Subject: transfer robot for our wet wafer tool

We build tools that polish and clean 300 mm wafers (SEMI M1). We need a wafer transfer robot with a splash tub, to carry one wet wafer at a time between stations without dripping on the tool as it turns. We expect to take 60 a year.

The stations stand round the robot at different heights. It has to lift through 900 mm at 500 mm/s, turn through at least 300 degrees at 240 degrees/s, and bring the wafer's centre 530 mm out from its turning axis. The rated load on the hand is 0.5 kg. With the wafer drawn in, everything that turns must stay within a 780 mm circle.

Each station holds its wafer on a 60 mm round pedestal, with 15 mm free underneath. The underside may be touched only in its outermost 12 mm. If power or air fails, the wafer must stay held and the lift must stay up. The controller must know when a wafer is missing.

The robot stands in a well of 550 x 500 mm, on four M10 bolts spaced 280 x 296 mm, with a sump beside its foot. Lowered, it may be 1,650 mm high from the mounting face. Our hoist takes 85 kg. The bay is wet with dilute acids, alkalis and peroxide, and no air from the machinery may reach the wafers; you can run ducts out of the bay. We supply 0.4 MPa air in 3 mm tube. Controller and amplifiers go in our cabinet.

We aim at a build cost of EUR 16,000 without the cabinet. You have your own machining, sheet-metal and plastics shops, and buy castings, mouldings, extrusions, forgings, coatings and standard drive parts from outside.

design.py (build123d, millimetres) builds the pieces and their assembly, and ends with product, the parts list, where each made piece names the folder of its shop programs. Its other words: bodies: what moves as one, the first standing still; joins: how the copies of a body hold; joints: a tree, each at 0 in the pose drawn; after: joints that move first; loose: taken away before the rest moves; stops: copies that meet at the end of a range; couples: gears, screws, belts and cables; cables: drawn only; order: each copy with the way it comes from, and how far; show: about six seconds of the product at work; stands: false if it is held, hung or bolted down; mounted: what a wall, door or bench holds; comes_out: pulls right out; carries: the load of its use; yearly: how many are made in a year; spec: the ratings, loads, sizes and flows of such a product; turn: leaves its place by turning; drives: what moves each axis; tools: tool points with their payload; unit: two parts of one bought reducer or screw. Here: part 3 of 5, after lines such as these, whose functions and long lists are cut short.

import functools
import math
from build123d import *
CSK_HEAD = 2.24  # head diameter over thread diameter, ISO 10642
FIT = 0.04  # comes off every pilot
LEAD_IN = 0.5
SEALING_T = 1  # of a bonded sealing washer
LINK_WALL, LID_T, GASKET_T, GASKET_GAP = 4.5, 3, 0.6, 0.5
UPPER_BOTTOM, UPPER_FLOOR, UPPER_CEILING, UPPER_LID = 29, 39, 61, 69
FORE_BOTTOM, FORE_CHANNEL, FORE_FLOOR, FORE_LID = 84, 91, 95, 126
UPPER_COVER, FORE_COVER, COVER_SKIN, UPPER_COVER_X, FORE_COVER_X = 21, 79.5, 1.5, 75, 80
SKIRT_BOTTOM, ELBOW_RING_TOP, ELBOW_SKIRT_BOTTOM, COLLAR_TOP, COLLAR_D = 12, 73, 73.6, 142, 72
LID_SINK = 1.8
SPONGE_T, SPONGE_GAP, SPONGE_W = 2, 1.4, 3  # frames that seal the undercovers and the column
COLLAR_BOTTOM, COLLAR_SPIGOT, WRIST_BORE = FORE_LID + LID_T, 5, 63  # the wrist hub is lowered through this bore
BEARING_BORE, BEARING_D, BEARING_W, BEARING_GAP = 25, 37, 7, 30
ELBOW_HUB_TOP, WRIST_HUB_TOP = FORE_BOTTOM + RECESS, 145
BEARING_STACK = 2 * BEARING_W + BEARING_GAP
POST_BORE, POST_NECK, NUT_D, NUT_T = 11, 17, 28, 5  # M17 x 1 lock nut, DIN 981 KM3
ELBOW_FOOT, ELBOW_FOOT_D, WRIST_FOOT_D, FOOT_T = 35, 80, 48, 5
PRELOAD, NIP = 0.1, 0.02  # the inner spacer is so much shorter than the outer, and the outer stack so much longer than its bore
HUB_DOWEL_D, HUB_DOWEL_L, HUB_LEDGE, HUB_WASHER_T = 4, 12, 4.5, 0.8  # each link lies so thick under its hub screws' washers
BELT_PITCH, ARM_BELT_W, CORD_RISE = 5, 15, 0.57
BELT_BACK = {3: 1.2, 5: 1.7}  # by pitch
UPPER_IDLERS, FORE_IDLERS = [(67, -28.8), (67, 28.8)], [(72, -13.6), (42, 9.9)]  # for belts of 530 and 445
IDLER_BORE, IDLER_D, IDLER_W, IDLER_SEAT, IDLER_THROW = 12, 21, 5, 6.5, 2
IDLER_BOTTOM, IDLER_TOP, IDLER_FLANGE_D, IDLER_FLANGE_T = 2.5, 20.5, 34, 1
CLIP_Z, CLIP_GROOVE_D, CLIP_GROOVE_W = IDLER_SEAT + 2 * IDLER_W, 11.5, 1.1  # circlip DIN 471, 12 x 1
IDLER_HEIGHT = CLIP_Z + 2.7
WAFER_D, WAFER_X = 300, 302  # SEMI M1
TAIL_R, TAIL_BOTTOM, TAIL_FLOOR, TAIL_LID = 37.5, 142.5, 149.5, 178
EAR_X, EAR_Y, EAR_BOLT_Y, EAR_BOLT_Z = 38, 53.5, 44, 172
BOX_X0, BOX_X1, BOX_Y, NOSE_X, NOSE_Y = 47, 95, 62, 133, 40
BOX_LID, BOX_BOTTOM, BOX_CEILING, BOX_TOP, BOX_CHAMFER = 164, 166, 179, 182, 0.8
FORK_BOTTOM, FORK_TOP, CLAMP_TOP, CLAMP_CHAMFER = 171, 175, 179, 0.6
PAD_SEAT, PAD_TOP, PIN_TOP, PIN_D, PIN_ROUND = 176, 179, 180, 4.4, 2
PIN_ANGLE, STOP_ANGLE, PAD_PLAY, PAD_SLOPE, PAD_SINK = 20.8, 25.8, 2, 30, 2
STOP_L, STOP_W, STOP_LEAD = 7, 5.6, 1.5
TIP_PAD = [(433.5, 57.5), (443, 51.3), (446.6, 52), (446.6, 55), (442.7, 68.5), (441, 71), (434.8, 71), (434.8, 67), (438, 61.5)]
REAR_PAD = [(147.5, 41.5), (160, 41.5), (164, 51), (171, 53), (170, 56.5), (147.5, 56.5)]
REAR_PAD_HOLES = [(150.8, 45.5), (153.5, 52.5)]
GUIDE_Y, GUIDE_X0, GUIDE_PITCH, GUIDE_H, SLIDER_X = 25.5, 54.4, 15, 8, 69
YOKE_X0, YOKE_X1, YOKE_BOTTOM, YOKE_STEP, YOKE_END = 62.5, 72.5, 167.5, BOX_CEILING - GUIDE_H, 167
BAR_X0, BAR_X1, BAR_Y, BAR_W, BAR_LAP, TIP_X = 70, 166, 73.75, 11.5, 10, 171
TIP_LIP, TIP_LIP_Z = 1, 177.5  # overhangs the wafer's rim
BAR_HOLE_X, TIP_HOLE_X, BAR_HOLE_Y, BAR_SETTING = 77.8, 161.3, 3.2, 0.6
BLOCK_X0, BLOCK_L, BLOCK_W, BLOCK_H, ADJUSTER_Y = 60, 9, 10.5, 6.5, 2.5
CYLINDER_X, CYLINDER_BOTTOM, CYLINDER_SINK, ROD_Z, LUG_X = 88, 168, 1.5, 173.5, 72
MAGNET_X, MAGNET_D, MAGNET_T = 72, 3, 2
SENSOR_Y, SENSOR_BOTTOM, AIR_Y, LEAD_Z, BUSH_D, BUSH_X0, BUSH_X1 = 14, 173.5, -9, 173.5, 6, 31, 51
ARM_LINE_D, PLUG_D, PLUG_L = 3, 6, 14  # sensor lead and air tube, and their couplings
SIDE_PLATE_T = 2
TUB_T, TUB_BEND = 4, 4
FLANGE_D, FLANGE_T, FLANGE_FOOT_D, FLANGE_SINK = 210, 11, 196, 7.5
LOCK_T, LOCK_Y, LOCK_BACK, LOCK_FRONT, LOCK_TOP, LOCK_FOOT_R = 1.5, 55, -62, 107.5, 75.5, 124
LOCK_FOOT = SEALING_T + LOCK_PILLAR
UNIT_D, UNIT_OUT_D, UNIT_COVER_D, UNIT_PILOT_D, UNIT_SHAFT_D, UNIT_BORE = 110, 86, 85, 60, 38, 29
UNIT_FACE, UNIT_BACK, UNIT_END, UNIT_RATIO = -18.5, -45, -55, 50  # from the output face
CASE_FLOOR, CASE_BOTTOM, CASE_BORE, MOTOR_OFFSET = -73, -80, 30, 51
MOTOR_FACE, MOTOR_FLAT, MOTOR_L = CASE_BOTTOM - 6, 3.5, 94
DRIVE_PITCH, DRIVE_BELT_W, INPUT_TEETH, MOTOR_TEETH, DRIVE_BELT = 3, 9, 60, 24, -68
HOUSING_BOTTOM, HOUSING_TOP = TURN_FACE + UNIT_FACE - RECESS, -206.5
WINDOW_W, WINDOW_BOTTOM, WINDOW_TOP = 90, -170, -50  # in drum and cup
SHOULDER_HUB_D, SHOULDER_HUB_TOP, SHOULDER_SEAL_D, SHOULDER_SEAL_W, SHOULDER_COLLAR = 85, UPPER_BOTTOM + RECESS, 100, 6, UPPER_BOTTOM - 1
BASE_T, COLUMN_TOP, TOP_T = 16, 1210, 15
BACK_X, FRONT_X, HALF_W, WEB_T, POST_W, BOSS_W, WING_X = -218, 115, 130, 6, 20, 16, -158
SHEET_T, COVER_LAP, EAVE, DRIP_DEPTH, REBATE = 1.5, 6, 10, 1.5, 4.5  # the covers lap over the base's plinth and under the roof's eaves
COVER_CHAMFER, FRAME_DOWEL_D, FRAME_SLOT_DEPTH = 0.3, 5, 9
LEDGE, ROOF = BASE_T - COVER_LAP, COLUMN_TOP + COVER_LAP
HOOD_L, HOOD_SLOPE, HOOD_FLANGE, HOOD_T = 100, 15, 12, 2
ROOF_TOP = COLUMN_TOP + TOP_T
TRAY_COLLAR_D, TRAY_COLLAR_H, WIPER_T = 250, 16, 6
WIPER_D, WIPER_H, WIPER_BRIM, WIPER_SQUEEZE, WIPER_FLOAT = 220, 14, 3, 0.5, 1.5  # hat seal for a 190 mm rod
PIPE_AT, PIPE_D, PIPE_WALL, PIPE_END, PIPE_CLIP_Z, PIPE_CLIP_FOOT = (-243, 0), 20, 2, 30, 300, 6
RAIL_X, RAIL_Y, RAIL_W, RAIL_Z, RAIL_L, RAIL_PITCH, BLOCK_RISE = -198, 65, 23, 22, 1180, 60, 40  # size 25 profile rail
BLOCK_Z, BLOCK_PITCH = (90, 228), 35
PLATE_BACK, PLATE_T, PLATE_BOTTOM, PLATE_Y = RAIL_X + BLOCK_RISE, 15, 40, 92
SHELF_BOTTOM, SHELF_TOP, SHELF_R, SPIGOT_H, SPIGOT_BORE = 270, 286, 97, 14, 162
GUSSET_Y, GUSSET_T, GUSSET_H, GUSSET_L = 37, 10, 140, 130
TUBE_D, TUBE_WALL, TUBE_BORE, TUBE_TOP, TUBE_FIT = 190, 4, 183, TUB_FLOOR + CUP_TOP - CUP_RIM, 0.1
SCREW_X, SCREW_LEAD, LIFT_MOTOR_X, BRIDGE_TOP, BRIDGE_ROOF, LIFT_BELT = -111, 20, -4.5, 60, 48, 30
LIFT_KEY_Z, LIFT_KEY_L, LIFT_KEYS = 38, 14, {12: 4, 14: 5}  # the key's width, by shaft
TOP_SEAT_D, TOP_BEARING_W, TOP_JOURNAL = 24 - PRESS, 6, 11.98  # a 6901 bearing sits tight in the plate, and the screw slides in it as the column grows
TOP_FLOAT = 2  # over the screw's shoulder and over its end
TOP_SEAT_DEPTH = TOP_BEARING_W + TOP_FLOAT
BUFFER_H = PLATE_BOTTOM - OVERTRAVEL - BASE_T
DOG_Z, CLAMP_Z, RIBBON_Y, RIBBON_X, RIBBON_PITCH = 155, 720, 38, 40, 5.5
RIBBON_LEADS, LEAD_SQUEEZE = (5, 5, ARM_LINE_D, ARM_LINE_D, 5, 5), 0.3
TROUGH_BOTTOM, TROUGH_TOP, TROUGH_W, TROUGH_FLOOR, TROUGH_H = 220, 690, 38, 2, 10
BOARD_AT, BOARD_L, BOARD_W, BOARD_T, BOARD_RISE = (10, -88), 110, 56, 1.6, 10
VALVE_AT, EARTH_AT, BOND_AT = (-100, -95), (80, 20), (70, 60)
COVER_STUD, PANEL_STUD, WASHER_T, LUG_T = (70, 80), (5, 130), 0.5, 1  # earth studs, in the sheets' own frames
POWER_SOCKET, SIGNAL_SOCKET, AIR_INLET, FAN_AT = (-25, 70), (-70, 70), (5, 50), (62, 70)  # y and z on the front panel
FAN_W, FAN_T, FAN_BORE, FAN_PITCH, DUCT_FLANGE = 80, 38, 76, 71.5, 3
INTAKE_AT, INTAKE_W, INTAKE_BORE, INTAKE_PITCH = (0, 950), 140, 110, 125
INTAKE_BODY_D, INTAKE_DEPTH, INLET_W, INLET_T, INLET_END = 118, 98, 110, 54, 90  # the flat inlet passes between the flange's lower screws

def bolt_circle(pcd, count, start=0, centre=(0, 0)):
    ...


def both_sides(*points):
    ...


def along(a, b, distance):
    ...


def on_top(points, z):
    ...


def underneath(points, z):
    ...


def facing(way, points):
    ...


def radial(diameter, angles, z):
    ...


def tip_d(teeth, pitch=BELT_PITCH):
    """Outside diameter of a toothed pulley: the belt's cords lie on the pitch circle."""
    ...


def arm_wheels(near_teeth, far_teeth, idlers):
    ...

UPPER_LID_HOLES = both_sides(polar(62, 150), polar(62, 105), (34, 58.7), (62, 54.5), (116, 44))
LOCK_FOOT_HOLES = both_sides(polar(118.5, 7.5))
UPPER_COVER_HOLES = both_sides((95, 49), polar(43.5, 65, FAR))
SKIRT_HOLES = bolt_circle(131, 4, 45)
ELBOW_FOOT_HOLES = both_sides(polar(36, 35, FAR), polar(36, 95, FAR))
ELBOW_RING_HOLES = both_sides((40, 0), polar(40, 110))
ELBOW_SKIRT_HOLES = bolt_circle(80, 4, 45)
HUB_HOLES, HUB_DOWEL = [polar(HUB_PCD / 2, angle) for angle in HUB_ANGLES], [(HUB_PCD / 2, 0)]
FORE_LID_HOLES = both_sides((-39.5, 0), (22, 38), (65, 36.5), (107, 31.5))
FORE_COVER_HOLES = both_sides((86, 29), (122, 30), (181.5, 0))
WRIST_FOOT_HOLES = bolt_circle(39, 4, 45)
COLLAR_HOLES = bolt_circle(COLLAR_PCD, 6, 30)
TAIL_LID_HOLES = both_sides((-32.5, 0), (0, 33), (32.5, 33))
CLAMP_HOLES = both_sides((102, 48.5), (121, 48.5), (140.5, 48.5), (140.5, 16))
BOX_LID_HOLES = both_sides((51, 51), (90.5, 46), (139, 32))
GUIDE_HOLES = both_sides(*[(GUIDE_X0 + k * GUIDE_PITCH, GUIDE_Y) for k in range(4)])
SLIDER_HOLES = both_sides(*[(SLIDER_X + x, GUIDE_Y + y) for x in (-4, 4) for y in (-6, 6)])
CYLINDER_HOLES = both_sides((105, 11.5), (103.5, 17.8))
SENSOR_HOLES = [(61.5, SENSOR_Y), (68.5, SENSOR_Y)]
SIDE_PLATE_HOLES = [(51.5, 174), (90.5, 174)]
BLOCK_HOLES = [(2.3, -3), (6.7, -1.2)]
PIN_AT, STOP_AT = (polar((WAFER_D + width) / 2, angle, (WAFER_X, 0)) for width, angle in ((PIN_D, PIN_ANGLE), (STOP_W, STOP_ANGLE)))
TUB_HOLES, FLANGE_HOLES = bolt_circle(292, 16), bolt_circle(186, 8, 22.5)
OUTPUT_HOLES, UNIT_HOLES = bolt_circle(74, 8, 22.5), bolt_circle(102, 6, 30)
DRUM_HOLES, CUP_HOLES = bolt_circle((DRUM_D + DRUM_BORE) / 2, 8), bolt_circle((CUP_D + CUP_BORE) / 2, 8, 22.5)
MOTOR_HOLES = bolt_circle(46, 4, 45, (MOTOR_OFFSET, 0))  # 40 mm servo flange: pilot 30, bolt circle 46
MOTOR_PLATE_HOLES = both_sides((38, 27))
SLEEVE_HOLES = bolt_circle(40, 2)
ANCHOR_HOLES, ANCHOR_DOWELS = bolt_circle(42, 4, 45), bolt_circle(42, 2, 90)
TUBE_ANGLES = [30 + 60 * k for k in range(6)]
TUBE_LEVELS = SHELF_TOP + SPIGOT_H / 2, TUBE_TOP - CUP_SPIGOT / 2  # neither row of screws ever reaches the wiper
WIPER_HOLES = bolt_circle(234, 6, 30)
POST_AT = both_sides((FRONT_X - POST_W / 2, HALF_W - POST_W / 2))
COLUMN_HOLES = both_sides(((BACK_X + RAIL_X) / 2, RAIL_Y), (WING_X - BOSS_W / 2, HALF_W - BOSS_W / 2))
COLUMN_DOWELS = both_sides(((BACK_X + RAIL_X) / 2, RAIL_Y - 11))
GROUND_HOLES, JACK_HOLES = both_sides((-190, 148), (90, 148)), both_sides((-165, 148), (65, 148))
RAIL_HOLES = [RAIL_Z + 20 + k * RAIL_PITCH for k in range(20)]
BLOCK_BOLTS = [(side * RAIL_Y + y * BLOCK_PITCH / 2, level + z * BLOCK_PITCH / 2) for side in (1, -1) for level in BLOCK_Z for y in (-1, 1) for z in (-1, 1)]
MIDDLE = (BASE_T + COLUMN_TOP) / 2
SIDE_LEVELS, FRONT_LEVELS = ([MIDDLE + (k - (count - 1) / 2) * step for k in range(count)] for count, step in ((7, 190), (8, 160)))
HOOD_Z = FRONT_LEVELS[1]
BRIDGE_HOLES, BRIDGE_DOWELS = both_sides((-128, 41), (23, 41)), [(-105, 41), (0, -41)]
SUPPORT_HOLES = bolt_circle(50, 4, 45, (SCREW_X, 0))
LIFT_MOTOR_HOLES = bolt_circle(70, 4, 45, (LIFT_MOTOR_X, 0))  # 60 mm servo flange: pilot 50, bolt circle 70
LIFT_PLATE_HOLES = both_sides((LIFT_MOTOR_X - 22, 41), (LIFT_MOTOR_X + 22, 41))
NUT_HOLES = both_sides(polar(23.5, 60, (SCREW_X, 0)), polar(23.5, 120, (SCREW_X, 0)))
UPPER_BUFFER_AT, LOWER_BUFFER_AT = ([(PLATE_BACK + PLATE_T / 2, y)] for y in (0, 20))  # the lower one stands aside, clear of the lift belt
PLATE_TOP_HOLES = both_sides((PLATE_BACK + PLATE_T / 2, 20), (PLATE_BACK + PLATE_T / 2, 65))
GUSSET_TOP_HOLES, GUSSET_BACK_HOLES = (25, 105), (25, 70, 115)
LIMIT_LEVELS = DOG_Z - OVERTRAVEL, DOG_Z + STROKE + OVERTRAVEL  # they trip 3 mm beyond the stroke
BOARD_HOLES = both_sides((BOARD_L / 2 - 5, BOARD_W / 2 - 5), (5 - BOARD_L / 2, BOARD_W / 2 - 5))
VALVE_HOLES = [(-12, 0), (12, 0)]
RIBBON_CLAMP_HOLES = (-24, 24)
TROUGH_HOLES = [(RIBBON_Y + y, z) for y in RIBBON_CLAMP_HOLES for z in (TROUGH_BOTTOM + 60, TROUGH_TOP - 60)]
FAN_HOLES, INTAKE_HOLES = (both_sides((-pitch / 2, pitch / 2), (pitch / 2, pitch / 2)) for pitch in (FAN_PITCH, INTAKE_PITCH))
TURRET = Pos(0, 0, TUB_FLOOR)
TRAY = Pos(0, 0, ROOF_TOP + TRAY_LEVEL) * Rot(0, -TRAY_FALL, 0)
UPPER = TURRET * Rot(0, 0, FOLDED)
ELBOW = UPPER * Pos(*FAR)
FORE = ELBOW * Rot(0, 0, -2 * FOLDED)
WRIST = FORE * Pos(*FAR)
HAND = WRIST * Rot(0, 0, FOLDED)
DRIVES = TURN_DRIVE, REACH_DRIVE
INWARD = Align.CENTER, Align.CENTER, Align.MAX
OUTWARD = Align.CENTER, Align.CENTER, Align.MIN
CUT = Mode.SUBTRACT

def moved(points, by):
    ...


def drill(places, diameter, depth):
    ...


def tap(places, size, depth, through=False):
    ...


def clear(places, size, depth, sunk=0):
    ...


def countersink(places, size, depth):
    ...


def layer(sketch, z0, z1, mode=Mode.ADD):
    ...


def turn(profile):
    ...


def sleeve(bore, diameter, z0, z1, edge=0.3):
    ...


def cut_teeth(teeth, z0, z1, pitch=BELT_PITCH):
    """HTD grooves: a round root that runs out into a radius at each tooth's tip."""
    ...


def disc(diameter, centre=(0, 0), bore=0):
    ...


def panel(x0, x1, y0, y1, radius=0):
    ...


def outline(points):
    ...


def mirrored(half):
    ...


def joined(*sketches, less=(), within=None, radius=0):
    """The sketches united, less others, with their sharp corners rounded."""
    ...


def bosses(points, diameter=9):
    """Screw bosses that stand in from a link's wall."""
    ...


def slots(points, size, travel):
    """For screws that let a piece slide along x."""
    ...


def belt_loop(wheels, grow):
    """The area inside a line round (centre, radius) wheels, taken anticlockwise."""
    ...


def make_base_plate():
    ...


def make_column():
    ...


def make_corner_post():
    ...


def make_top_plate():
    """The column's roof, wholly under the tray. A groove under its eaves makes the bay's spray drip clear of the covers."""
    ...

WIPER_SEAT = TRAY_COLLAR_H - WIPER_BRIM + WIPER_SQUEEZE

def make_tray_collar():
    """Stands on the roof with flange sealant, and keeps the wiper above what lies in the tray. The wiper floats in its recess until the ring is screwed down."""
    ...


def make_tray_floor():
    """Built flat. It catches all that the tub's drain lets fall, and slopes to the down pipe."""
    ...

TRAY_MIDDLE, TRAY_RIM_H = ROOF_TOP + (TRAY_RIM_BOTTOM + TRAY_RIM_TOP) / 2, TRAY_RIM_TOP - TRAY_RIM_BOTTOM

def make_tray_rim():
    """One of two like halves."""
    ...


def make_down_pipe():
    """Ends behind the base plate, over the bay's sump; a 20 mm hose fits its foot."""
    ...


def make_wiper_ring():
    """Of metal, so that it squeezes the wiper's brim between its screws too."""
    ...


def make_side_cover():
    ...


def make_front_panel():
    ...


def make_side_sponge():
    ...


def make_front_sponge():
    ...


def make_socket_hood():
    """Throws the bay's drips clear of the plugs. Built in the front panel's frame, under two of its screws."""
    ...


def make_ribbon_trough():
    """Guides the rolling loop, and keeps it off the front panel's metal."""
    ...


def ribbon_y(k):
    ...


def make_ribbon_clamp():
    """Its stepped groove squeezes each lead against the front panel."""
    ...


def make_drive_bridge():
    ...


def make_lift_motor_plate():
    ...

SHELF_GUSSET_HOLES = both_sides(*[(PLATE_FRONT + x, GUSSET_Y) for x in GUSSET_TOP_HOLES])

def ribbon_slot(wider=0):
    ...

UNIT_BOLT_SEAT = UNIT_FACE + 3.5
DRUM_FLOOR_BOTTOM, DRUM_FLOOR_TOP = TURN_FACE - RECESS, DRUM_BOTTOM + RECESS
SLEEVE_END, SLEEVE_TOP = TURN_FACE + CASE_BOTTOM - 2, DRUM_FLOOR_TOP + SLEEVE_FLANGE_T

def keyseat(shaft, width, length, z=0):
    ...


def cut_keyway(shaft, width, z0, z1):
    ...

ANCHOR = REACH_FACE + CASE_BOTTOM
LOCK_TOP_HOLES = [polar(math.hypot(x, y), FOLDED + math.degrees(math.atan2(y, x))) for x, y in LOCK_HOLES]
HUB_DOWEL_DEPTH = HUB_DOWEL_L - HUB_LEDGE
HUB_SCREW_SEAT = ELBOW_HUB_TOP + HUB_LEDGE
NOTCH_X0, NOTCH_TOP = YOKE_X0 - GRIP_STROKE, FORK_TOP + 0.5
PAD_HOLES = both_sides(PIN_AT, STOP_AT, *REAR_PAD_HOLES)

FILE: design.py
def tip_pad(side):
    """The wafer's rim lies on the thin seat, against the domed pin and the stop. Dome and chamfer lead it down from 1.5 mm too far out."""
    with BuildPart() as pad:
        layer(outline(TIP_PAD), FORK_TOP, PAD_SEAT)
        with BuildSketch(Plane.XY.offset(FORK_TOP)):
            with Locations(STOP_AT):
                SlotOverall(STOP_L, STOP_W, rotation=STOP_ANGLE + 90)
        extrude(amount=PAD_TOP - FORK_TOP)
        with Locations((WAFER_X, 0, PAD_TOP - STOP_LEAD)):
            Cone(WAFER_D / 2, WAFER_D / 2 + STOP_LEAD, STOP_LEAD, align=OUTWARD, mode=CUT)
        layer(disc(PIN_D, PIN_AT), FORK_TOP, PIN_TOP)
        fillet(pad.edges().group_by(Axis.Z)[-1], PIN_ROUND)
        tap(underneath([PIN_AT, STOP_AT], FORK_TOP), 2, PIN_TOP - FORK_TOP, through=True)  # tapped through for two diameters of thread
        if side < 0:
            mirror(about=Plane.XZ, mode=Mode.REPLACE)
    return pad.part


REAR_PAD_R = WAFER_D / 2 + PAD_PLAY


def rear_pad(side):
    """A thin seat, and a slope that leads the wafer's rim down onto it."""
    flare = (PAD_TOP - PAD_SEAT) * math.tan(math.radians(PAD_SLOPE))
    with BuildPart() as pad:
        layer(outline(REAR_PAD), FORK_TOP, PAD_TOP)
        with Locations((WAFER_X, 0, PAD_SEAT)):
            Cone(REAR_PAD_R, REAR_PAD_R + flare, PAD_TOP - PAD_SEAT, align=OUTWARD, mode=CUT)
        tap(underneath(REAR_PAD_HOLES, FORK_TOP), 2, PAD_TOP - FORK_TOP, through=True)  # tapped through for two diameters of thread
        if side < 0:
            mirror(about=Plane.XZ, mode=Mode.REPLACE)
    return pad.part


def make_left_tip_pad():
    return tip_pad(1)


def make_right_tip_pad():
    return tip_pad(-1)


def make_left_rear_pad():
    return rear_pad(1)


def make_right_rear_pad():
    return rear_pad(-1)

def make_side_plate():
    with BuildPart() as plate:
        layer(joined(panel(BOX_X0, BOX_X1, BOX_LID, BOX_TOP, 1), less=[panel(NOTCH_X0 - 0.5, YOKE_X1 + 0.5, BOX_LID - 5, NOTCH_TOP, 1)]), 0, SIDE_PLATE_T)
        clear(on_top(SIDE_PLATE_HOLES, SIDE_PLATE_T), 2.5, SIDE_PLATE_T)
    return plate.part


BAR_ROOT_HOLES, BAR_TIP_HOLES = (both_sides((x, BAR_HOLE_Y)) for x in (BAR_HOLE_X, TIP_HOLE_X))
YOKE_END_HOLES = both_sides(*moved(BAR_ROOT_HOLES, (0, BAR_Y))), both_sides(*moved(BLOCK_HOLES, (BLOCK_X0, BAR_Y)))


def bar_slots():
    """Each adjusting screw sets its bar along these, until both tips meet the wafer together."""
    return slots(YOKE_END_HOLES[0], 2, BAR_SETTING)


def make_yoke():
    y0, y1 = BAR_Y - BAR_W / 2, BAR_Y + BAR_W / 2
    with BuildPart() as yoke:
        layer(panel(YOKE_X0 - 1, 2 * SLIDER_X - YOKE_X0 + 1, -42, 42, 2), YOKE_BOTTOM, YOKE_STEP)
        layer(panel(YOKE_X0 + 1.5, LUG_X, -5, 5), YOKE_STEP, ROD_Z + 3.5)
        for side in (1, -1):
            end = [(YOKE_X0, 36), (YOKE_X1, 36), (YOKE_X1, y0), (82, y0), (82, y1), (BLOCK_X0, y1), (BLOCK_X0, y0), (YOKE_X0, y0)]
            layer(outline([(x, side * y) for x, y in end]), YOKE_STEP, FORK_TOP)
            layer(panel(BLOCK_X0, 82, *sorted((side * y0, side * y1))), YOKE_END, YOKE_STEP)
        countersink(underneath(SLIDER_HOLES, YOKE_BOTTOM), 2, YOKE_STEP - YOKE_BOTTOM)
        layer(bar_slots(), YOKE_END, FORK_TOP, CUT)
        drill(on_top([(MAGNET_X, SENSOR_Y)], YOKE_STEP), MAGNET_D + 0.1, MAGNET_T)
        clear(on_top([*YOKE_END_HOLES[1], *both_sides((65, 66), (70, 66))], FORK_TOP), 2, FORK_TOP - YOKE_END)
        tap(facing((1, 0, 0), [(LUG_X, 0, ROD_Z)]), 3, 8, through=True)
    return yoke.part


def make_end_block():
    with BuildPart() as block:
        layer(panel(0, BLOCK_L, -BLOCK_W / 2, BLOCK_W / 2, 0.5), -BLOCK_H / 2, BLOCK_H / 2)
        tap(on_top(BLOCK_HOLES, BLOCK_H / 2), 2, BLOCK_H, through=True)
        tap(facing((-1, 0, 0), [(0, ADJUSTER_Y, 0)]), 2, BLOCK_L, through=True)
    return block.part


LAP_Z = (FORK_TOP + CLAMP_TOP) / 2


def make_side_bar():
    with BuildPart() as bar:
        layer(panel(BAR_X0, BAR_X1, -BAR_W / 2, BAR_W / 2, 1), FORK_TOP, CLAMP_TOP)
        layer(panel(BAR_X1 - BAR_LAP, BAR_X1, -BAR_W, BAR_W), FORK_TOP, LAP_Z, CUT)
        tap(on_top(BAR_ROOT_HOLES + BAR_TIP_HOLES, CLAMP_TOP), 2, CLAMP_TOP - FORK_TOP, through=True)
    return bar.part


def make_bar_tip():
    with BuildPart() as tip:
        for bottom, end in ((FORK_TOP, TIP_X), (TIP_LIP_Z, TIP_X + TIP_LIP)):
            with BuildSketch(Plane.XY.offset(bottom)) as plan:
                add(panel(BAR_X1 - BAR_LAP + 0.2, end, -BAR_W / 2, BAR_W / 2))
                fillet(plan.vertices().group_by(Axis.X)[-1], 4)
            extrude(amount=CLAMP_TOP - bottom)
        layer(panel(BAR_X0, BAR_X1, -BAR_W, BAR_W), LAP_Z, CLAMP_TOP, CUT)
        clear(underneath(BAR_TIP_HOLES, FORK_TOP), 2, LAP_Z - FORK_TOP)
    return tip.part


# ---- Bought parts
HEADS = {"ISO4762": {2: (3.8, 2), 2.5: (4.5, 2.5), 3: (5.5, 3), 4: (7, 4), 5: (8.5, 5), 6: (10, 6)},
         "ISO7045": {2: (4, 1.6), 3: (5.6, 2.4)}, "ISO7380": {2.5: (4.7, 1.4), 3: (5.7, 1.65), 4: (7.6, 2.2)}}


def screw_sizes(name):
    standard, sizes = name.split(" M")
    return standard, *map(float, sizes.split("x"))


@functools.cache
def make_screw(name):
    standard, d, length = screw_sizes(name)
    tip = [(0, -length), (d, -length, 0.1 * d)]
    head, height = HEADS.get(standard, {}).get(d, (0, 0))
    profile = {"ISO4762": [(d, 0), (head, 0), (head, height, 0.1 * d)],
               "ISO7045": [(d, 0), (head, 0), (head, 0.45 * height), (0.85 * head, 0.8 * height), (0.58 * head, height)],
               "ISO7380": [(d, 0), (head, 0), (head, 0.15 * height), (0.9 * head, 0.4 * height), (0.7 * head, 0.75 * height), (0.42 * head, height)],
               "ISO10642": [(d, (1 - CSK_HEAD) * d / 2), (CSK_HEAD * d, 0)], "ISO4026": [(d, 0)]}[standard]
    with BuildPart() as screw:
        turn(tip + profile + [(0, height)])
        with BuildSketch(Plane.XY.offset(height)):
            if standard == "ISO7045":
                Rectangle(d, 0.25 * d)
                Rectangle(0.25 * d, d)
            else:
                RegularPolygon({"ISO4762": 0.4, "ISO4026": 0.25}.get(standard, 0.31) * d, 6, major_radius=False)
        extrude(amount=-(0.55 * height or 0.44 * d), mode=CUT)
    return screw.part


def turned_part(profile):
    with BuildPart() as part:
        turn(profile)
    return part.part


def make_pin(diameter, length):
    return turned_part([(0, 0), (diameter, 0, diameter / 10), (diameter, length, diameter / 10), (0, length)])


def make_ring(bore, diameter, width):
    return turned_part([(bore, 0), (diameter, 0), (diameter, width), (bore, width)])


def make_o_ring(bore, cord):
    with BuildPart() as ring:
        Torus((bore + cord) / 2, cord / 2)
    return ring.part


def make_lip_seal(bore, diameter, width):
    return turned_part([(bore + 2, 0), (diameter, 0, 0.3), (diameter, width, 0.3), (diameter - 2.5, width), (diameter - 2.5, 1), (bore + 3, 1), (bore + 2, width - 0.5), (bore - 0.4, width - 1)])


def make_wiper_lip():
    """Its garter spring keeps the lip on the tube through 1 mm of run-out. Drawn without the spring"""
    neck = TUBE_D + 11
    return turned_part([(TUBE_D + 5, 0), (WIPER_D, 0), (WIPER_D, WIPER_BRIM), (neck, WIPER_BRIM), (neck, WIPER_H, 2), (TUBE_D, WIPER_H), (TUBE_D - 2, WIPER_H - 1.5), (TUBE_D + 5, WIPER_H / 2)])


def make_circlip():
    with BuildPart() as clip:
        layer(joined(disc(14.2, (0.35, 0)), bosses(both_sides((-6.9, 2.1)), 3.4), less=[disc(CLIP_GROOVE_D), panel(-10, 0, -0.6, 0.6), bosses(both_sides((-7, 2.1)), 1.7)]), 0, 1)
    return clip.part


def make_pipe_clip():
    """Stands on the column's back; its screw lies behind the pipe."""
    foot = BACK_X - PIPE_AT[0]
    with BuildPart() as clip:
        layer(joined(disc(PIPE_D + 6), panel(0, foot, -8, 8), less=[disc(PIPE_D), panel(-PIPE_D, 0, -8, 8)]), -8, 8)
        clear(facing((-1, 0, 0), [(0, 0, 0)]), 4, foot, sunk=foot - PIPE_CLIP_FOOT)
    return clip.part


def make_lock_nut():
    with BuildPart() as nut:
        turn([(POST_NECK, 0), (NUT_D, 0), (NUT_D, NUT_T, 1), (POST_NECK, NUT_T)])
        with PolarLocations(NUT_D / 2, 4):
            Box(4, 4, NUT_T, align=OUTWARD, mode=CUT)
    return nut.part


def make_key(shaft, width, length):
    with BuildPart() as key:
        extrude(keyseat(shaft, width, length), width)
    return key.part


def make_lift_key(shaft):
    return make_key(shaft, LIFT_KEYS[shaft], LIFT_KEY_L)


def make_belt(wheels, width, pitch=BELT_PITCH):
    # Drawn as its back and cords, without teeth
    with BuildPart() as belt:
        layer(joined(belt_loop(wheels, BELT_BACK[pitch]), less=[belt_loop(wheels, 0)]), 0, width)
    return belt.part


def make_arm_belt(near_teeth, far_teeth, idlers):
    return make_belt(arm_wheels(near_teeth, far_teeth, idlers), ARM_BELT_W)


def make_stock_pulley(teeth, pitch, bore, width, flanged, set_screw):
    """Stands on the lower edge of its belt."""
    rim = tip_d(teeth, pitch)
    with BuildPart() as pulley:
        layer(disc(rim, bore=bore), -1, width + 1)
        cut_teeth(teeth, -1, width + 1, pitch)
        if flanged:
            layer(disc(rim + 4, bore=bore), -2, -1)
            layer(disc(rim + 4, bore=bore), width + 1, width + 2)
        if bore in LIFT_KEYS:
            cut_keyway(bore, LIFT_KEYS[bore], -2, width + 2)
        drill(radial(rim + 1, [90], width / 2), set_screw, rim / 2)
    return pulley.part


def make_unit_case():
    with BuildPart() as case:
        turn([(70, UNIT_FACE), (UNIT_D - FIT, UNIT_FACE, LEAD_IN), (UNIT_D - FIT, UNIT_BACK, LEAD_IN), (UNIT_COVER_D - FIT, UNIT_BACK), (UNIT_COVER_D - FIT, UNIT_END, 1),
              (UNIT_SHAFT_D + 0.1, UNIT_END), (UNIT_SHAFT_D + 0.1, -30), (70, -30)])
        clear(on_top(UNIT_HOLES, UNIT_FACE), 4, UNIT_FACE - UNIT_BACK)
    return case.part


def make_unit_output():
    with BuildPart() as output:
        turn([(UNIT_PILOT_D, 0, LEAD_IN), (UNIT_OUT_D - FIT, 0, LEAD_IN), (UNIT_OUT_D - FIT, UNIT_FACE + 0.1), (69.9, UNIT_FACE + 0.1), (69.9, -29.9),
              (UNIT_SHAFT_D + 0.1, -29.9), (UNIT_SHAFT_D + 0.1, -3), (UNIT_PILOT_D, -3)])
        drill(on_top(OUTPUT_HOLES, 0), 4, 13)
    return output.part


def make_unit_input():
    return turned_part(sleeve(UNIT_BORE, UNIT_SHAFT_D, CASE_FLOOR + 1, -4))


def make_servo_stator(flange, pilot, pcd, screw, shaft, length, plate):
    """Mounting face on z = 0, shaft toward +z; the power and encoder plugs stand on the -x side."""
    holes = bolt_circle(pcd, 4, 45)
    with BuildPart() as stator:
        layer(panel(-flange / 2, flange / 2, -flange / 2, flange / 2, 2), -plate, 0)
        layer(joined(panel(-flange / 2, flange / 2, -flange / 2, flange / 2), less=[disc(2.6 * screw, at) for at in holes] + [disc(2.6 * screw, along((0, 0), at, pcd / 2 + screw)) for at in holes]), -length, -plate)
        layer(disc(pilot - FIT), 0, 2.5)
        for level in (length - 8, length - 32):
            layer(panel(-flange / 2 - 8, 0, -8, 8, 2), -level - 6, -level + 6)
        drill(on_top([(0, 0)], 2.5), shaft + 0.1, 0.6 * length)
        clear(on_top(holes, 0), screw, plate)
    return stator.part


def make_servo_rotor(shaft, length, reach):
    """The large motor's shaft has a keyseat, the small one's a flat."""
    with BuildPart() as rotor:
        turn([(0, 3 - 0.6 * length), (shaft, 3 - 0.6 * length), (shaft, reach, LEAD_IN), (0, reach)])
        if shaft in LIFT_KEYS:
            add(make_lift_key(shaft).moved(Location((0, 0, BRIDGE_TOP - LIFT_KEY_Z))), mode=CUT)
        else:
            layer(panel(MOTOR_FLAT, shaft, -shaft, shaft), 5, reach, CUT)
    return rotor.part


def make_rail():
    """Stands along z, with its foot on x = 0."""
    with BuildPart() as rail:
        layer(outline(mirrored([(0, RAIL_W / 2), (6, RAIL_W / 2), (9, 8), (13, 8), (16, RAIL_W / 2), (22, RAIL_W / 2)])), RAIL_Z, RAIL_Z + RAIL_L)
        clear(facing((1, 0, 0), [(22, 0, z) for z in RAIL_HOLES]), 6, 22, sunk=9)
    return rail.part


BLOCK_THREADS = [(y * BLOCK_PITCH / 2, z * BLOCK_PITCH / 2) for y in (-1, 1) for z in (-1, 1)]


def make_guide_block():
    with BuildPart() as block:
        layer(panel(5.5, BLOCK_RISE, -24, 24), -29, 29)
        layer(panel(5.5, BLOCK_RISE - 1, -23.5, 23.5), -42, 42)
        layer(outline(mirrored([(0, 11.55), (6, 11.55), (9, 8.05), (13, 8.05), (16, 11.55), (22.05, 11.55)])), -42, 42, CUT)
        drill(facing((1, 0, 0), [(BLOCK_RISE, y, z) for y, z in BLOCK_THREADS]), 6, 10)
    return block.part


SUPPORT_TOP = BRIDGE_TOP + 24


def make_ball_screw():
    with BuildPart() as screw:
        turn([(0, LIFT_BELT - 2), (12, LIFT_BELT - 2, LEAD_IN), (12, BRIDGE_ROOF + 1), (15, BRIDGE_ROOF + 1), (15, SUPPORT_TOP), (20, SUPPORT_TOP), (20, COLUMN_TOP - 6, 1), (15, COLUMN_TOP - 6),
              (15, COLUMN_TOP), (TOP_JOURNAL, COLUMN_TOP), (TOP_JOURNAL, COLUMN_TOP + TOP_SEAT_DEPTH, LEAD_IN), (0, COLUMN_TOP + TOP_SEAT_DEPTH)])
        add(make_lift_key(12).moved(Location((0, 0, LIFT_KEY_Z))), mode=CUT)
    return screw.part


def make_ball_nut():
    with BuildPart() as nut:
        layer(joined(disc(58), within=panel(-22, 22, -30, 30)), -10, 0)
        turn(sleeve(20.1, 36 - FIT, -45, 10, LEAD_IN))
        drill(on_top([(0, 0)], 0), 20.1, 10)
        clear(on_top(moved(NUT_HOLES, (-SCREW_X, 0)), 0), 5, 10)
    return nut.part


def make_support_housing():
    with BuildPart() as housing:
        layer(panel(-26, 26, -26, 26, 8), 0, 15)
        layer(disc(40 - FIT), -6, 23)
        drill(on_top([(0, 0)], 23), 24.1, 30)
        clear(on_top(moved(SUPPORT_HOLES, (-SCREW_X, 0)), 15), 5, 15)
    return housing.part


def make_support_ring():
    return turned_part([(15, -10.5), (28, -10.5), (28, -6.1), (24, -6.1), (24, 23.1), (28, 23.1), (28, 24), (15, 24)])


def make_buffer():
    return turned_part([(0, -8), (6, -8), (6, 0), (20, 0), (20, BUFFER_H, 2), (0, BUFFER_H)])


def make_pillar(size, across, height, stud, socket=0):
    with BuildPart() as pillar:
        with BuildSketch():
            RegularPolygon(across / 2, 6, major_radius=False)
        extrude(amount=height)
        Cylinder(size / 2, stud, align=INWARD)
        if socket:
            drill(on_top([(0, 0)], height), size, socket)
    return pillar.part


def make_block(x0, x1, half_width, height, holes, size, sunk=0):
    """A sensor or valve body that is held by screws through it."""
    with BuildPart() as block:
        layer(panel(x0, x1, -half_width, half_width, 1), 0, height)
        clear(on_top(holes, height), size, height, sunk)
    return block.part


def make_socket(thread, flange, out, back, bore):
    return turned_part([(0, -back), (thread, -back), (thread, 0), (flange, 0), (flange, 3), (thread - 2, 3), (thread - 2, out), (bore, out), (bore, 5), (0, 5)])


def make_nut(thread, across, height):
    with BuildPart() as nut:
        with BuildSketch():
            RegularPolygon(across / 2, 6, major_radius=False)
            Circle(thread / 2, mode=CUT)
        extrude(amount=height)
    return nut.part


def make_fan():
    """Blows toward +z."""
    with BuildPart() as fan:
        layer(joined(panel(-FAN_W / 2, FAN_W / 2, -FAN_W / 2, FAN_W / 2, 4), less=[disc(FAN_BORE, bore=32)]), -FAN_T, 0)
        with PolarLocations(0, 2):
            Box(FAN_W - 1, 3, 3, align=INWARD)
        clear(on_top(FAN_HOLES, 0), 4, FAN_T)
    return fan.part


def make_duct_fitting(width, holes, spigot):
    """A flange with a spigot for a round duct."""
    with BuildPart() as unit:
        layer(panel(-width / 2, width / 2, -width / 2, width / 2, 5), 0, DUCT_FLANGE)
        turn(sleeve(spigot - 4, spigot, 0, 35))
        drill(on_top([(0, 0)], DUCT_FLANGE), spigot - 4, DUCT_FLANGE)
        clear(on_top(holes, DUCT_FLANGE), 4, DUCT_FLANGE)
    return unit.part


def make_intake_filter():
    """Its flat inlet faces down, as the well leaves a round duct no room to turn in front. Drawn without the pleats"""
    half, wall, inlet_top = INTAKE_W / 2, 2, INTAKE_DEPTH - 4
    with BuildPart() as unit:
        layer(panel(-half, half, -half, half, 5), 0, DUCT_FLANGE)
        turn([(0, 0), (INTAKE_BODY_D, 0), (INTAKE_BODY_D, INTAKE_DEPTH, 2), (0, INTAKE_DEPTH)])
        layer(panel(-INLET_W / 2, INLET_W / 2, -INLET_END, 0), inlet_top - INLET_T, inlet_top)
        layer(panel(wall - INLET_W / 2, INLET_W / 2 - wall, -INLET_END - 1, 0), inlet_top - INLET_T + wall, inlet_top - wall, CUT)
        drill(on_top([(0, 0)], INTAKE_DEPTH - wall), INTAKE_BODY_D - 2 * wall, INTAKE_DEPTH - wall)
        clear(on_top(INTAKE_HOLES, DUCT_FLANGE), 4, DUCT_FLANGE)
    return unit.part


def make_cable_insert():
    """Grips the six moving leads where they leave the shelf."""
    with BuildPart() as insert:
        layer(ribbon_slot(0.2), SHELF_BOTTOM, SHELF_TOP)
        layer(ribbon_slot(2), SHELF_TOP, SHELF_TOP + 2)
        for k, lead in enumerate(RIBBON_LEADS):
            drill(on_top([(RIBBON_X, ribbon_y(k))], SHELF_TOP + 2), lead, SHELF_TOP + 2 - SHELF_BOTTOM)
    return insert.part


LINE_SPREAD, POST_INSERT_L, POST_INSERT_DEPTH = 2.3, 10, 8
ELBOW_INSERT, WRIST_INSERT = ELBOW_FOOT + POST_INSERT_DEPTH, FORE_CHANNEL - FOOT_T + POST_INSERT_DEPTH


def make_post_insert():
    """Grips the hand's lead and tube in a post's foot, so that the loop above it takes the twist and the couplings take no pull."""
    with BuildPart() as insert:
        turn([(0, 0), (POST_BORE + 0.2, 0), (POST_BORE + 0.2, POST_INSERT_L, LEAD_IN), (0, POST_INSERT_L)])
        drill(on_top([(0, -LINE_SPREAD), (0, LINE_SPREAD)], POST_INSERT_L), ARM_LINE_D, POST_INSERT_L)
    return insert.part


def make_mini_rail():
    """Hangs from the box's ceiling."""
    with BuildPart() as rail:
        layer(panel(GUIDE_X0 - 3.5, GUIDE_X0 + 3 * GUIDE_PITCH + 3.5, -3.5, 3.5), -4.8, 0)
        clear(underneath([(x, 0) for x, y in GUIDE_HOLES if y > 0], -4.8), 2, 4.8, sunk=2.3)
    return rail.part


SLIDER_THREADS = [(x, y - GUIDE_Y) for x, y in SLIDER_HOLES if y > 0]


def make_mini_slider():
    with BuildPart() as slider:
        layer(panel(SLIDER_X - 11, SLIDER_X + 11, -8.5, 8.5), -GUIDE_H, -1.5)
        layer(panel(SLIDER_X - 11, SLIDER_X + 11, -3.55, 3.55), -4.85, 0, CUT)
        drill(underneath(SLIDER_THREADS, -GUIDE_H), 2, 3.5)
    return slider.part


def make_cylinder_body():
    with BuildPart() as body:
        layer(panel(CYLINDER_X, CYLINDER_X + 26, -21, 21, 1), CYLINDER_BOTTOM, BOX_CEILING)
        drill(facing((-1, 0, 0), [(CYLINDER_X, 0, ROD_Z)]), 4.05, 20)
        clear(underneath(CYLINDER_HOLES, CYLINDER_BOTTOM), 2.5, BOX_CEILING - CYLINDER_BOTTOM, CYLINDER_SINK)
    return body.part


def make_cylinder_rod():
    return turned_part([(0, -6), (3, -6), (3, 0), (4, 0), (4, 34), (0, 34)])


# ---- Places
def within(frames, places):
    return [frame * place for frame in (frames if isinstance(frames, (list, tuple)) else [frames]) for place in places]


def upright(x=0, y=0, z=0, plane=Plane.YZ):
    """For a piece that is built flat and stands on edge."""
    return Pos(x, y, z) * Location(plane)


GROUND = Location()
PANEL, CARRIAGE_PLATE = upright(FRONT_X), upright(PLATE_BACK)
LIFT_MOTOR = Pos(LIFT_MOTOR_X, 0, BRIDGE_TOP) * Rot(0, 0, 90) * Rot(180, 0, 0)
MOTORS = within(DRIVES, [Pos(MOTOR_OFFSET, 0, MOTOR_FACE) * Rot(0, 0, 90)])
INPUT_PULLEYS, MOTOR_PULLEYS = (within(DRIVES, [Pos(x, 0, DRIVE_BELT)]) for x in (0, MOTOR_OFFSET))
SCREW_PULLEY, LIFT_PULLEY = Pos(SCREW_X, 0, LIFT_BELT) * Rot(0, 0, 90), Pos(LIFT_MOTOR_X, 0, LIFT_BELT) * Rot(0, 0, 90)
IDLERS = within(UPPER, on_top(UPPER_IDLERS, UPPER_FLOOR)) + within(FORE, on_top(FORE_IDLERS, FORE_FLOOR))
IDLER_PULLEYS = IDLERS[:2] + within(IDLERS[2:], underneath([(0, 0)], IDLER_BOTTOM + IDLER_TOP))
IDLER_BEARINGS = within(IDLERS, [Pos(0, 0, IDLER_SEAT + k * IDLER_W) for k in (0, 1)])
HUB_BEARINGS = [frame * Pos(0, 0, top - drop) for frame, top in ((ELBOW, ELBOW_HUB_TOP), (WRIST, WRIST_HUB_TOP)) for drop in (BEARING_STACK, BEARING_W)]
ARM_BEARINGS = HUB_BEARINGS + [TURRET * Pos(0, 0, SHOULDER_HUB_TOP - BEARING_W)]
INNER_RINGS = [bearing * Pos(0, 0, -PRELOAD * (k % 2)) for k, bearing in enumerate(ARM_BEARINGS)]
SPACERS = [bearing * Pos(0, 0, BEARING_W) for bearing in HUB_BEARINGS[::2]]
END_BLOCKS = [HAND * Pos(BLOCK_X0, side * BAR_Y, FORK_TOP + BLOCK_H / 2) * Rot(90 - 90 * side, 0, 0) for side in (1, -1)]
BARS = [HAND * Pos(0, side * BAR_Y, 0) for side in (1, -1)]
GUIDES = [HAND * Pos(0, side * GUIDE_Y, BOX_CEILING) for side in (1, -1)]
LIMITS = [upright(BACK_X + WEB_T, 0, z) * Rot(0, 0, -90) for z in LIMIT_LEVELS]
LIMIT_HOLES, LIMIT_T, LIMIT_SINK = [(10, 0), (20, 0)], 7, 2
WIPER_Z = ROOF_TOP + TRAY_COLLAR_H
SEALING_WASHERS = within(TURRET, on_top(TUB_HOLES + LOCK_FOOT_HOLES, 0)) + on_top(WIPER_HOLES, WIPER_Z + WIPER_T)
HUB_WASHERS = within(FORE, on_top(HUB_HOLES, HUB_SCREW_SEAT)) + within(HAND, on_top(HUB_HOLES, TAIL_FLOOR))
HUB_DOWELS = [frame * Pos(*HUB_DOWEL[0], top - HUB_DOWEL_DEPTH) for frame, top in ((FORE, ELBOW_HUB_TOP), (HAND, WRIST_HUB_TOP))]
LIFT_BELT_W, BOARD_Z = 15, BASE_T + BOARD_RISE
SOCKETS = [PANEL * Pos(*at, SHEET_T) for at in (POWER_SOCKET, SIGNAL_SOCKET, AIR_INLET)]
FAN, INTAKE, HOOD = PANEL * Pos(*FAN_AT), PANEL * Pos(*INTAKE_AT), PANEL * Pos(0, 0, SHEET_T)
EARTH_STUDS = [Location(Plane((COVER_STUD[0], side * (HALF_W + SHEET_T), COVER_STUD[1]), z_dir=(0, -side, 0))) for side in (1, -1)] + [PANEL * underneath([PANEL_STUD], SHEET_T)[0]]
EARTH_WASHERS = on_top([EARTH_AT, BOND_AT], BASE_T) + within(EARTH_STUDS, [Pos(0, 0, SHEET_T)])  # their teeth lie on the plate, and cut its coat
EARTH_LUGS = within(EARTH_WASHERS, [Pos(0, 0, WASHER_T)]) + within(EARTH_WASHERS[1], [Pos(0, 0, WASHER_T + k * LUG_T) for k in (1, 2)])
FRAME_DOWELS = on_top(COLUMN_DOWELS + BRIDGE_DOWELS, BASE_T - 8) + on_top(COLUMN_DOWELS, COLUMN_TOP - 8)
HAND_PLUG_X, DRUM_PLUG_Z = BUSH_X0 - 0.5 - PLUG_L, (WINDOW_BOTTOM + WINDOW_TOP) / 2
LEAD_PLUGS, TUBE_COUPLINGS = ([HAND * upright(HAND_PLUG_X, y, LEAD_Z), UPPER * Pos(0, side * LINE_SPREAD, DRUM_PLUG_Z + side * PLUG_L)] for y, side in ((SENSOR_Y, 1), (AIR_Y, -1)))


def set_screw(pulleys, bore, length, width):
    return within(pulleys, radial(bore + 2 * length, [90], width / 2))


SCREWS = {
    "Foot screw": ("ISO4762 M6x20", underneath(COLUMN_HOLES + POST_AT, 6.5)),
    "Jack screw": ("ISO4026 M6x10", on_top(JACK_HOLES, LEDGE)),
    "Head screw": ("ISO4762 M6x20", on_top(COLUMN_HOLES + POST_AT, COLUMN_TOP + TOP_T - 6.5)),
    "Rail screw": ("ISO4762 M6x25", facing((1, 0, 0), [(RAIL_X + 13, side * RAIL_Y, z) for side in (1, -1) for z in RAIL_HOLES])),
    "Limit screw": ("ISO7380 M3x10", within(LIMITS, on_top(LIMIT_HOLES, LIMIT_T - LIMIT_SINK))),
    "Bridge screw": ("ISO4762 M6x20", underneath(BRIDGE_HOLES, 6.5)),
    "Support screw": ("ISO4762 M5x25", on_top(SUPPORT_HOLES, BRIDGE_TOP + 15)),
    "Lift motor screw": ("ISO4762 M5x14", on_top(LIFT_MOTOR_HOLES, BRIDGE_TOP + 7)),
    "Lift plate screw": ("ISO4762 M5x16", on_top(LIFT_PLATE_HOLES, BRIDGE_TOP)),
    "Screw pulley set screw": ("ISO4026 M5x12", set_screw(SCREW_PULLEY, 12, 12, LIFT_BELT_W)),
    "Lift pulley set screw": ("ISO4026 M4x4", set_screw(LIFT_PULLEY, 14, 4, LIFT_BELT_W)),
    "Wiper screw": ("ISO4762 M4x30", on_top(WIPER_HOLES, WIPER_Z + WIPER_T + SEALING_T)),
    "Clip screw": ("ISO4762 M4x12", facing((-1, 0, 0), [(BACK_X - PIPE_CLIP_FOOT, PIPE_AT[1], PIPE_CLIP_Z)])),
    "Cover screw": ("ISO7380 M4x8", [p for side in (1, -1) for p in facing((0, side, 0), [(x, side * (HALF_W + SHEET_T), z) for x in (WING_X - BOSS_W / 2, POST_AT[0][0]) for z in SIDE_LEVELS])]),
    "Panel screw": ("ISO7380 M4x8", within(PANEL, on_top([(y, z) for _, y in POST_AT for z in FRONT_LEVELS if z != HOOD_Z], SHEET_T))),
    "Hood screw": ("ISO7380 M4x10", within(HOOD, on_top([(y, HOOD_Z) for _, y in POST_AT], HOOD_T))),
    "Trough screw": ("ISO7380 M4x10", within(PANEL, on_top(TROUGH_HOLES, SHEET_T))),
    "Fan screw": ("ISO4762 M4x50", within(FAN, on_top(FAN_HOLES, SHEET_T + DUCT_FLANGE))),
    "Intake screw": ("ISO4762 M4x10", within(INTAKE, on_top(INTAKE_HOLES, SHEET_T + DUCT_FLANGE))),
    "Ribbon screw": ("ISO7380 M4x12", within(PANEL, on_top([(side * RIBBON_Y + y, CLAMP_Z) for side in (1, -1) for y in RIBBON_CLAMP_HOLES], SHEET_T))),
    "Board screw": ("ISO7045 M3x6", on_top(moved(BOARD_HOLES, BOARD_AT), BOARD_Z + BOARD_T)),
    "Valve screw": ("ISO4762 M3x25", on_top(moved(VALVE_HOLES, VALVE_AT), BASE_T + 19)),
    "Earth screw": ("ISO4762 M4x8", on_top([EARTH_AT], BASE_T + WASHER_T + LUG_T)),
    "Bond screw": ("ISO4762 M4x10", on_top([BOND_AT], BASE_T + WASHER_T + 3 * LUG_T)),
    "Block screw": ("ISO4762 M6x16", within(CARRIAGE_PLATE, on_top(BLOCK_BOLTS, PLATE_T - 6))),
    "Gusset screw": ("ISO4762 M5x20", facing((-1, 0, 0), [(PLATE_BACK + 5.5, side * GUSSET_Y, SHELF_BOTTOM - z) for side in (1, -1) for z in GUSSET_BACK_HOLES])),
    "Shelf screw": ("ISO4762 M6x20", on_top(PLATE_TOP_HOLES, SHELF_TOP - 6.5)),
    "Shelf gusset screw": ("ISO4762 M5x20", on_top(SHELF_GUSSET_HOLES, SHELF_TOP - 5.5)),
    "Ball nut screw": ("ISO4762 M5x20", underneath(NUT_HOLES, SHELF_BOTTOM - 10)),
    "Tube foot screw": ("ISO10642 M4x12", radial(TUBE_D - 0.2, TUBE_ANGLES, TUBE_LEVELS[0])),
    "Tube head screw": ("ISO10642 M4x10", radial(TUBE_D - 0.2, TUBE_ANGLES, TUBE_LEVELS[1])),
    "Cup screw": ("ISO4762 M3x16", within(TURRET, underneath(CUP_HOLES, HOUSING_BOTTOM))),
    "Unit screw": ("ISO4762 M4x40", within(DRIVES, on_top(UNIT_HOLES, UNIT_BOLT_SEAT))),
    "Motor screw": ("ISO4762 M4x10", within(DRIVES, underneath(MOTOR_HOLES, MOTOR_FACE - 5))),

    "Motor plate screw": ("ISO4762 M4x12", within(DRIVES, underneath(MOTOR_PLATE_HOLES, MOTOR_FACE))),
    "Input set screw": ("ISO4026 M4x6", set_screw(INPUT_PULLEYS, UNIT_SHAFT_D, 6, DRIVE_BELT_W)),
    "Motor set screw": ("ISO4026 M3x6", set_screw(MOTOR_PULLEYS, 2 * MOTOR_FLAT, 6, DRIVE_BELT_W)),
    "Turn output screw": ("ISO4762 M4x20", within(TURRET, on_top(OUTPUT_HOLES, DRUM_FLOOR_TOP))),
    "Sleeve screw": ("ISO7380 M3x8", within(TURRET, on_top(SLEEVE_HOLES, SLEEVE_TOP))),
    "Drum foot screw": ("ISO4762 M4x20", within(TURRET, underneath(DRUM_HOLES, DRUM_FLOOR_BOTTOM))),
    "Drum head screw": ("ISO4762 M4x16", within(TURRET, on_top(DRUM_HOLES, -TUB_T - 4.5))),
    "Anchor screw": ("ISO4762 M4x12", within(TURRET, underneath(ANCHOR_HOLES, ANCHOR - FOOT_T))),
    "Tub screw": ("ISO4762 M4x12", within(TURRET, on_top(TUB_HOLES, SEALING_T))),
    "Flange screw": ("ISO4762 M5x16", within(TURRET, on_top(FLANGE_HOLES, FLANGE_T - FLANGE_SINK + SEALING_T))),
    "Lock foot screw": ("ISO4762 M4x6", within(TURRET, on_top(LOCK_FOOT_HOLES, LOCK_FOOT + LOCK_T))),
    "Lock top screw": ("ISO4762 M3x16", within(TURRET, on_top(LOCK_TOP_HOLES, LOCK_TOP + SEALING_T))),
    "Reach output screw": ("ISO4762 M4x40", within(UPPER, on_top(OUTPUT_HOLES, UPPER_FLOOR - 4.5))),
    "Shoulder skirt screw": ("ISO4762 M3x16", within(UPPER, underneath(SKIRT_HOLES, SKIRT_BOTTOM + 6))),
    "Elbow post screw": ("ISO4762 M4x12", within(UPPER, underneath(ELBOW_FOOT_HOLES, ELBOW_FOOT))),
    "Upper cover screw": ("ISO7380 M3x12", within(UPPER, underneath(UPPER_COVER_HOLES, UPPER_COVER))),
    "Elbow ring screw": ("ISO10642 M3x10", within(ELBOW, on_top(ELBOW_RING_HOLES, ELBOW_RING_TOP - 0.1))),
    "Upper lid screw": ("ISO7045 M3x8", within(UPPER, on_top(UPPER_LID_HOLES, UPPER_LID + LID_T - LID_SINK))),
    "Idler screw": ("ISO4762 M4x25", within(IDLERS, on_top([(IDLER_THROW, 0)], IDLER_HEIGHT))),
    "Elbow hub screw": ("ISO4762 M4x14", within(FORE, on_top(HUB_HOLES, HUB_SCREW_SEAT + HUB_WASHER_T))),
    "Elbow skirt screw": ("ISO4762 M3x12", within(FORE, underneath(ELBOW_SKIRT_HOLES, ELBOW_SKIRT_BOTTOM + 3.4))),
    "Wrist post screw": ("ISO10642 M4x8", within(WRIST, on_top(WRIST_FOOT_HOLES, FORE_FLOOR - 0.1))),
    "Forearm cover screw": ("ISO10642 M3x10", within(FORE, underneath(FORE_COVER_HOLES, FORE_COVER + 0.1))),
    "Collar screw": ("ISO4762 M2x18", within(WRIST, on_top(COLLAR_HOLES, COLLAR_TOP))),
    "Forearm lid screw": ("ISO7045 M3x8", within(FORE, on_top(FORE_LID_HOLES, COLLAR_BOTTOM - LID_SINK))),
    "Wrist hub screw": ("ISO4762 M4x14", within(HAND, on_top(HUB_HOLES, TAIL_FLOOR + HUB_WASHER_T))),
    "Tail lid screw": ("ISO7045 M3x8", within(HAND, on_top(TAIL_LID_HOLES, TAIL_LID + LID_T - LID_SINK))),
    "Ear screw": ("ISO4762 M5x16", within(HAND, facing((-1, 0, 0), [(EAR_X, side * EAR_BOLT_Y, EAR_BOLT_Z) for side in (1, -1)]))),
    "Guide screw": ("ISO4762 M2x5", within(HAND, underneath(GUIDE_HOLES, BOX_CEILING - 2.5))),
    "Cylinder screw": ("ISO4762 M2.5x12", within(HAND, underneath(CYLINDER_HOLES, CYLINDER_BOTTOM + CYLINDER_SINK))),
    "Sensor screw": ("ISO7045 M2x8", within(HAND, underneath(SENSOR_HOLES, SENSOR_BOTTOM))),
    "Side plate screw": ("ISO7380 M2.5x6", within(HAND, [p for side in (1, -1) for p in facing((0, side, 0), [(x, side * (BOX_Y + SIDE_PLATE_T), z) for x, z in SIDE_PLATE_HOLES])])),
    "Box lid screw": ("ISO10642 M2.5x6", within(HAND, underneath(BOX_LID_HOLES, BOX_LID + 0.1))),
    "Clamp screw": ("ISO7045 M3x10", within(HAND, on_top(CLAMP_HOLES, CLAMP_TOP - 2.4))),
    "Pad screw": ("ISO7045 M2x6", within(HAND, underneath(PAD_HOLES, FORK_BOTTOM + PAD_SINK))),
    "Yoke screw": ("ISO10642 M2x6", within(HAND, underneath(SLIDER_HOLES, YOKE_BOTTOM + 0.1))),
    "Bar screw": ("ISO4762 M2x12", within(HAND, underneath(YOKE_END_HOLES[0], YOKE_END))),
    "End block screw": ("ISO4762 M2x14", within(HAND, underneath(YOKE_END_HOLES[1], YOKE_END))),
    "Bar tip screw": ("ISO7045 M2x4", within(BARS, underneath(BAR_TIP_HOLES, FORK_TOP))),
    "Adjusting screw": ("ISO4026 M2x14", within(END_BLOCKS, facing((-1, 0, 0), [(BAR_X0 - BLOCK_X0 - 14, ADJUSTER_Y, 0)]))),
}


def screws(name):
    size, places = SCREWS[name]
    return copies(places, make_screw(size))


def copies(places, piece):
    return [place * piece for place in places]


if __name__ == "__main__":
    assembly = Compound(children=[
        GROUND * make_base_plate(),  # Base plate-1
        GROUND * make_column(),  # Column-1
        *copies([Pos(x, y, MIDDLE) * Rot(0 if y > 0 else 180, 0, 0) for x, y in POST_AT], make_corner_post()),  # Corner post
        Pos(0, 0, COLUMN_TOP) * make_top_plate(),  # Top plate-1
        Pos(0, 0, ROOF_TOP) * make_tray_collar(),  # Tray collar-1
        TRAY * make_tray_floor(),  # Tray floor-1
        *copies([Pos(0, 0, TRAY_MIDDLE) * Rot(angle, 0, 0) for angle in (0, 180)], make_tray_rim()),  # Tray rim
        Pos(*PIPE_AT) * make_down_pipe(),  # Down pipe-1
        Pos(*PIPE_AT, PIPE_CLIP_Z) * make_pipe_clip(),  # Pipe clip-1
        Pos(0, 0, ROOF_TOP + WIPER_SEAT) * make_wiper_lip(),  # Wiper lip-1
        Pos(0, 0, WIPER_Z) * make_wiper_ring(),  # Wiper ring-1
        *copies([upright(y=y, plane=Plane.XZ) for y in (HALF_W + SHEET_T, -HALF_W)], make_side_cover()),  # Side cover
        *copies([upright(y=y, plane=Plane.XZ) for y in (HALF_W - SPONGE_GAP + SPONGE_T, SPONGE_GAP - HALF_W)], make_side_sponge()),  # Side sponge
        PANEL * make_front_panel(),  # Front panel-1
        PANEL * Pos(0, 0, -SPONGE_GAP) * make_front_sponge(),  # Front sponge-1
        HOOD * make_socket_hood(),  # Socket hood-1
        PANEL * Pos(0, 0, -TROUGH_H) * make_ribbon_trough(),  # Ribbon trough-1
        FAN * make_fan(),  # Exhaust fan-1
        FAN * Pos(0, 0, SHEET_T) * make_duct_fitting(FAN_W + 4, FAN_HOLES, FAN_W),  # Exhaust spigot-1
        INTAKE * Pos(0, 0, SHEET_T) * make_intake_filter(),  # Intake filter-1
        *copies(within(FAN, underneath(FAN_HOLES, -FAN_T)) + within(INTAKE, underneath(INTAKE_HOLES, 0)), make_nut(4, 7, 3.2)),  # Fan nut
        *copies(FRAME_DOWELS, make_pin(FRAME_DOWEL_D, 16)),  # Frame dowel
        *copies([PANEL * Pos(side * RIBBON_Y, CLAMP_Z, -12) * Rot(0, 0, 90 - 90 * side) for side in (1, -1)], make_ribbon_clamp()),  # Ribbon clamp
        *copies(SOCKETS[:1], make_socket(25, 32, 22, 14, 19)),  # Power socket
        *copies(SOCKETS[1:2], make_socket(25, 32, 22, 14, 19)),  # Signal socket
        *copies(SOCKETS[2:], make_socket(12, 16, 12, 14, ARM_LINE_D)),  # Air inlet
        *copies(within(SOCKETS[:2], [Pos(0, 0, -SHEET_T - 4)]), make_nut(25, 30, 4)),  # Socket nut
        *copies(within(SOCKETS[2:], [Pos(0, 0, -SHEET_T - 4)]), make_nut(12, 17, 4)),  # Inlet nut
        *copies([Pos(RAIL_X, side * RAIL_Y, 0) for side in (1, -1)], make_rail()),  # Rail
        *copies([Pos(RAIL_X, side * RAIL_Y, z) for side in (1, -1) for z in BLOCK_Z], make_guide_block()),  # Guide block
        *copies(LIMITS, make_block(-5, 25, 6, LIMIT_T, LIMIT_HOLES, 3, LIMIT_SINK)),  # Limit sensor
        *copies(on_top(LOWER_BUFFER_AT, BASE_T) + underneath(UPPER_BUFFER_AT, COLUMN_TOP), make_buffer()),  # Buffer
        GROUND * make_drive_bridge(),  # Drive bridge-1
        GROUND * make_lift_motor_plate(),  # Lift motor plate-1
        Pos(SCREW_X, 0, BRIDGE_TOP) * make_support_housing(),  # Support housing-1
        Pos(SCREW_X, 0, BRIDGE_TOP) * make_support_ring(),  # Support ring-1
        Pos(SCREW_X, 0, 0) * Rot(0, 0, 90) * make_ball_screw(),  # Ball screw-1
        Pos(SCREW_X, 0, LIFT_KEY_Z) * Rot(0, 0, 90) * make_lift_key(12),  # Screw key-1
        Pos(LIFT_MOTOR_X, 0, LIFT_KEY_Z) * Rot(0, 0, 90) * make_lift_key(14),  # Motor key-1
        Pos(SCREW_X, 0, SHELF_BOTTOM) * make_ball_nut(),  # Ball nut-1
        Pos(SCREW_X, 0, COLUMN_TOP + TOP_FLOAT) * make_ring(12, 15.8, TOP_BEARING_W),  # Top bearing inner-1
        Pos(SCREW_X, 0, COLUMN_TOP + TOP_FLOAT) * make_ring(15.9, 24, TOP_BEARING_W),  # Top bearing outer-1
        LIFT_MOTOR * make_servo_stator(60, 50, 70, 5, 14, 150, 7),  # Lift stator-1
        LIFT_MOTOR * make_servo_rotor(14, 150, 30),  # Lift rotor-1
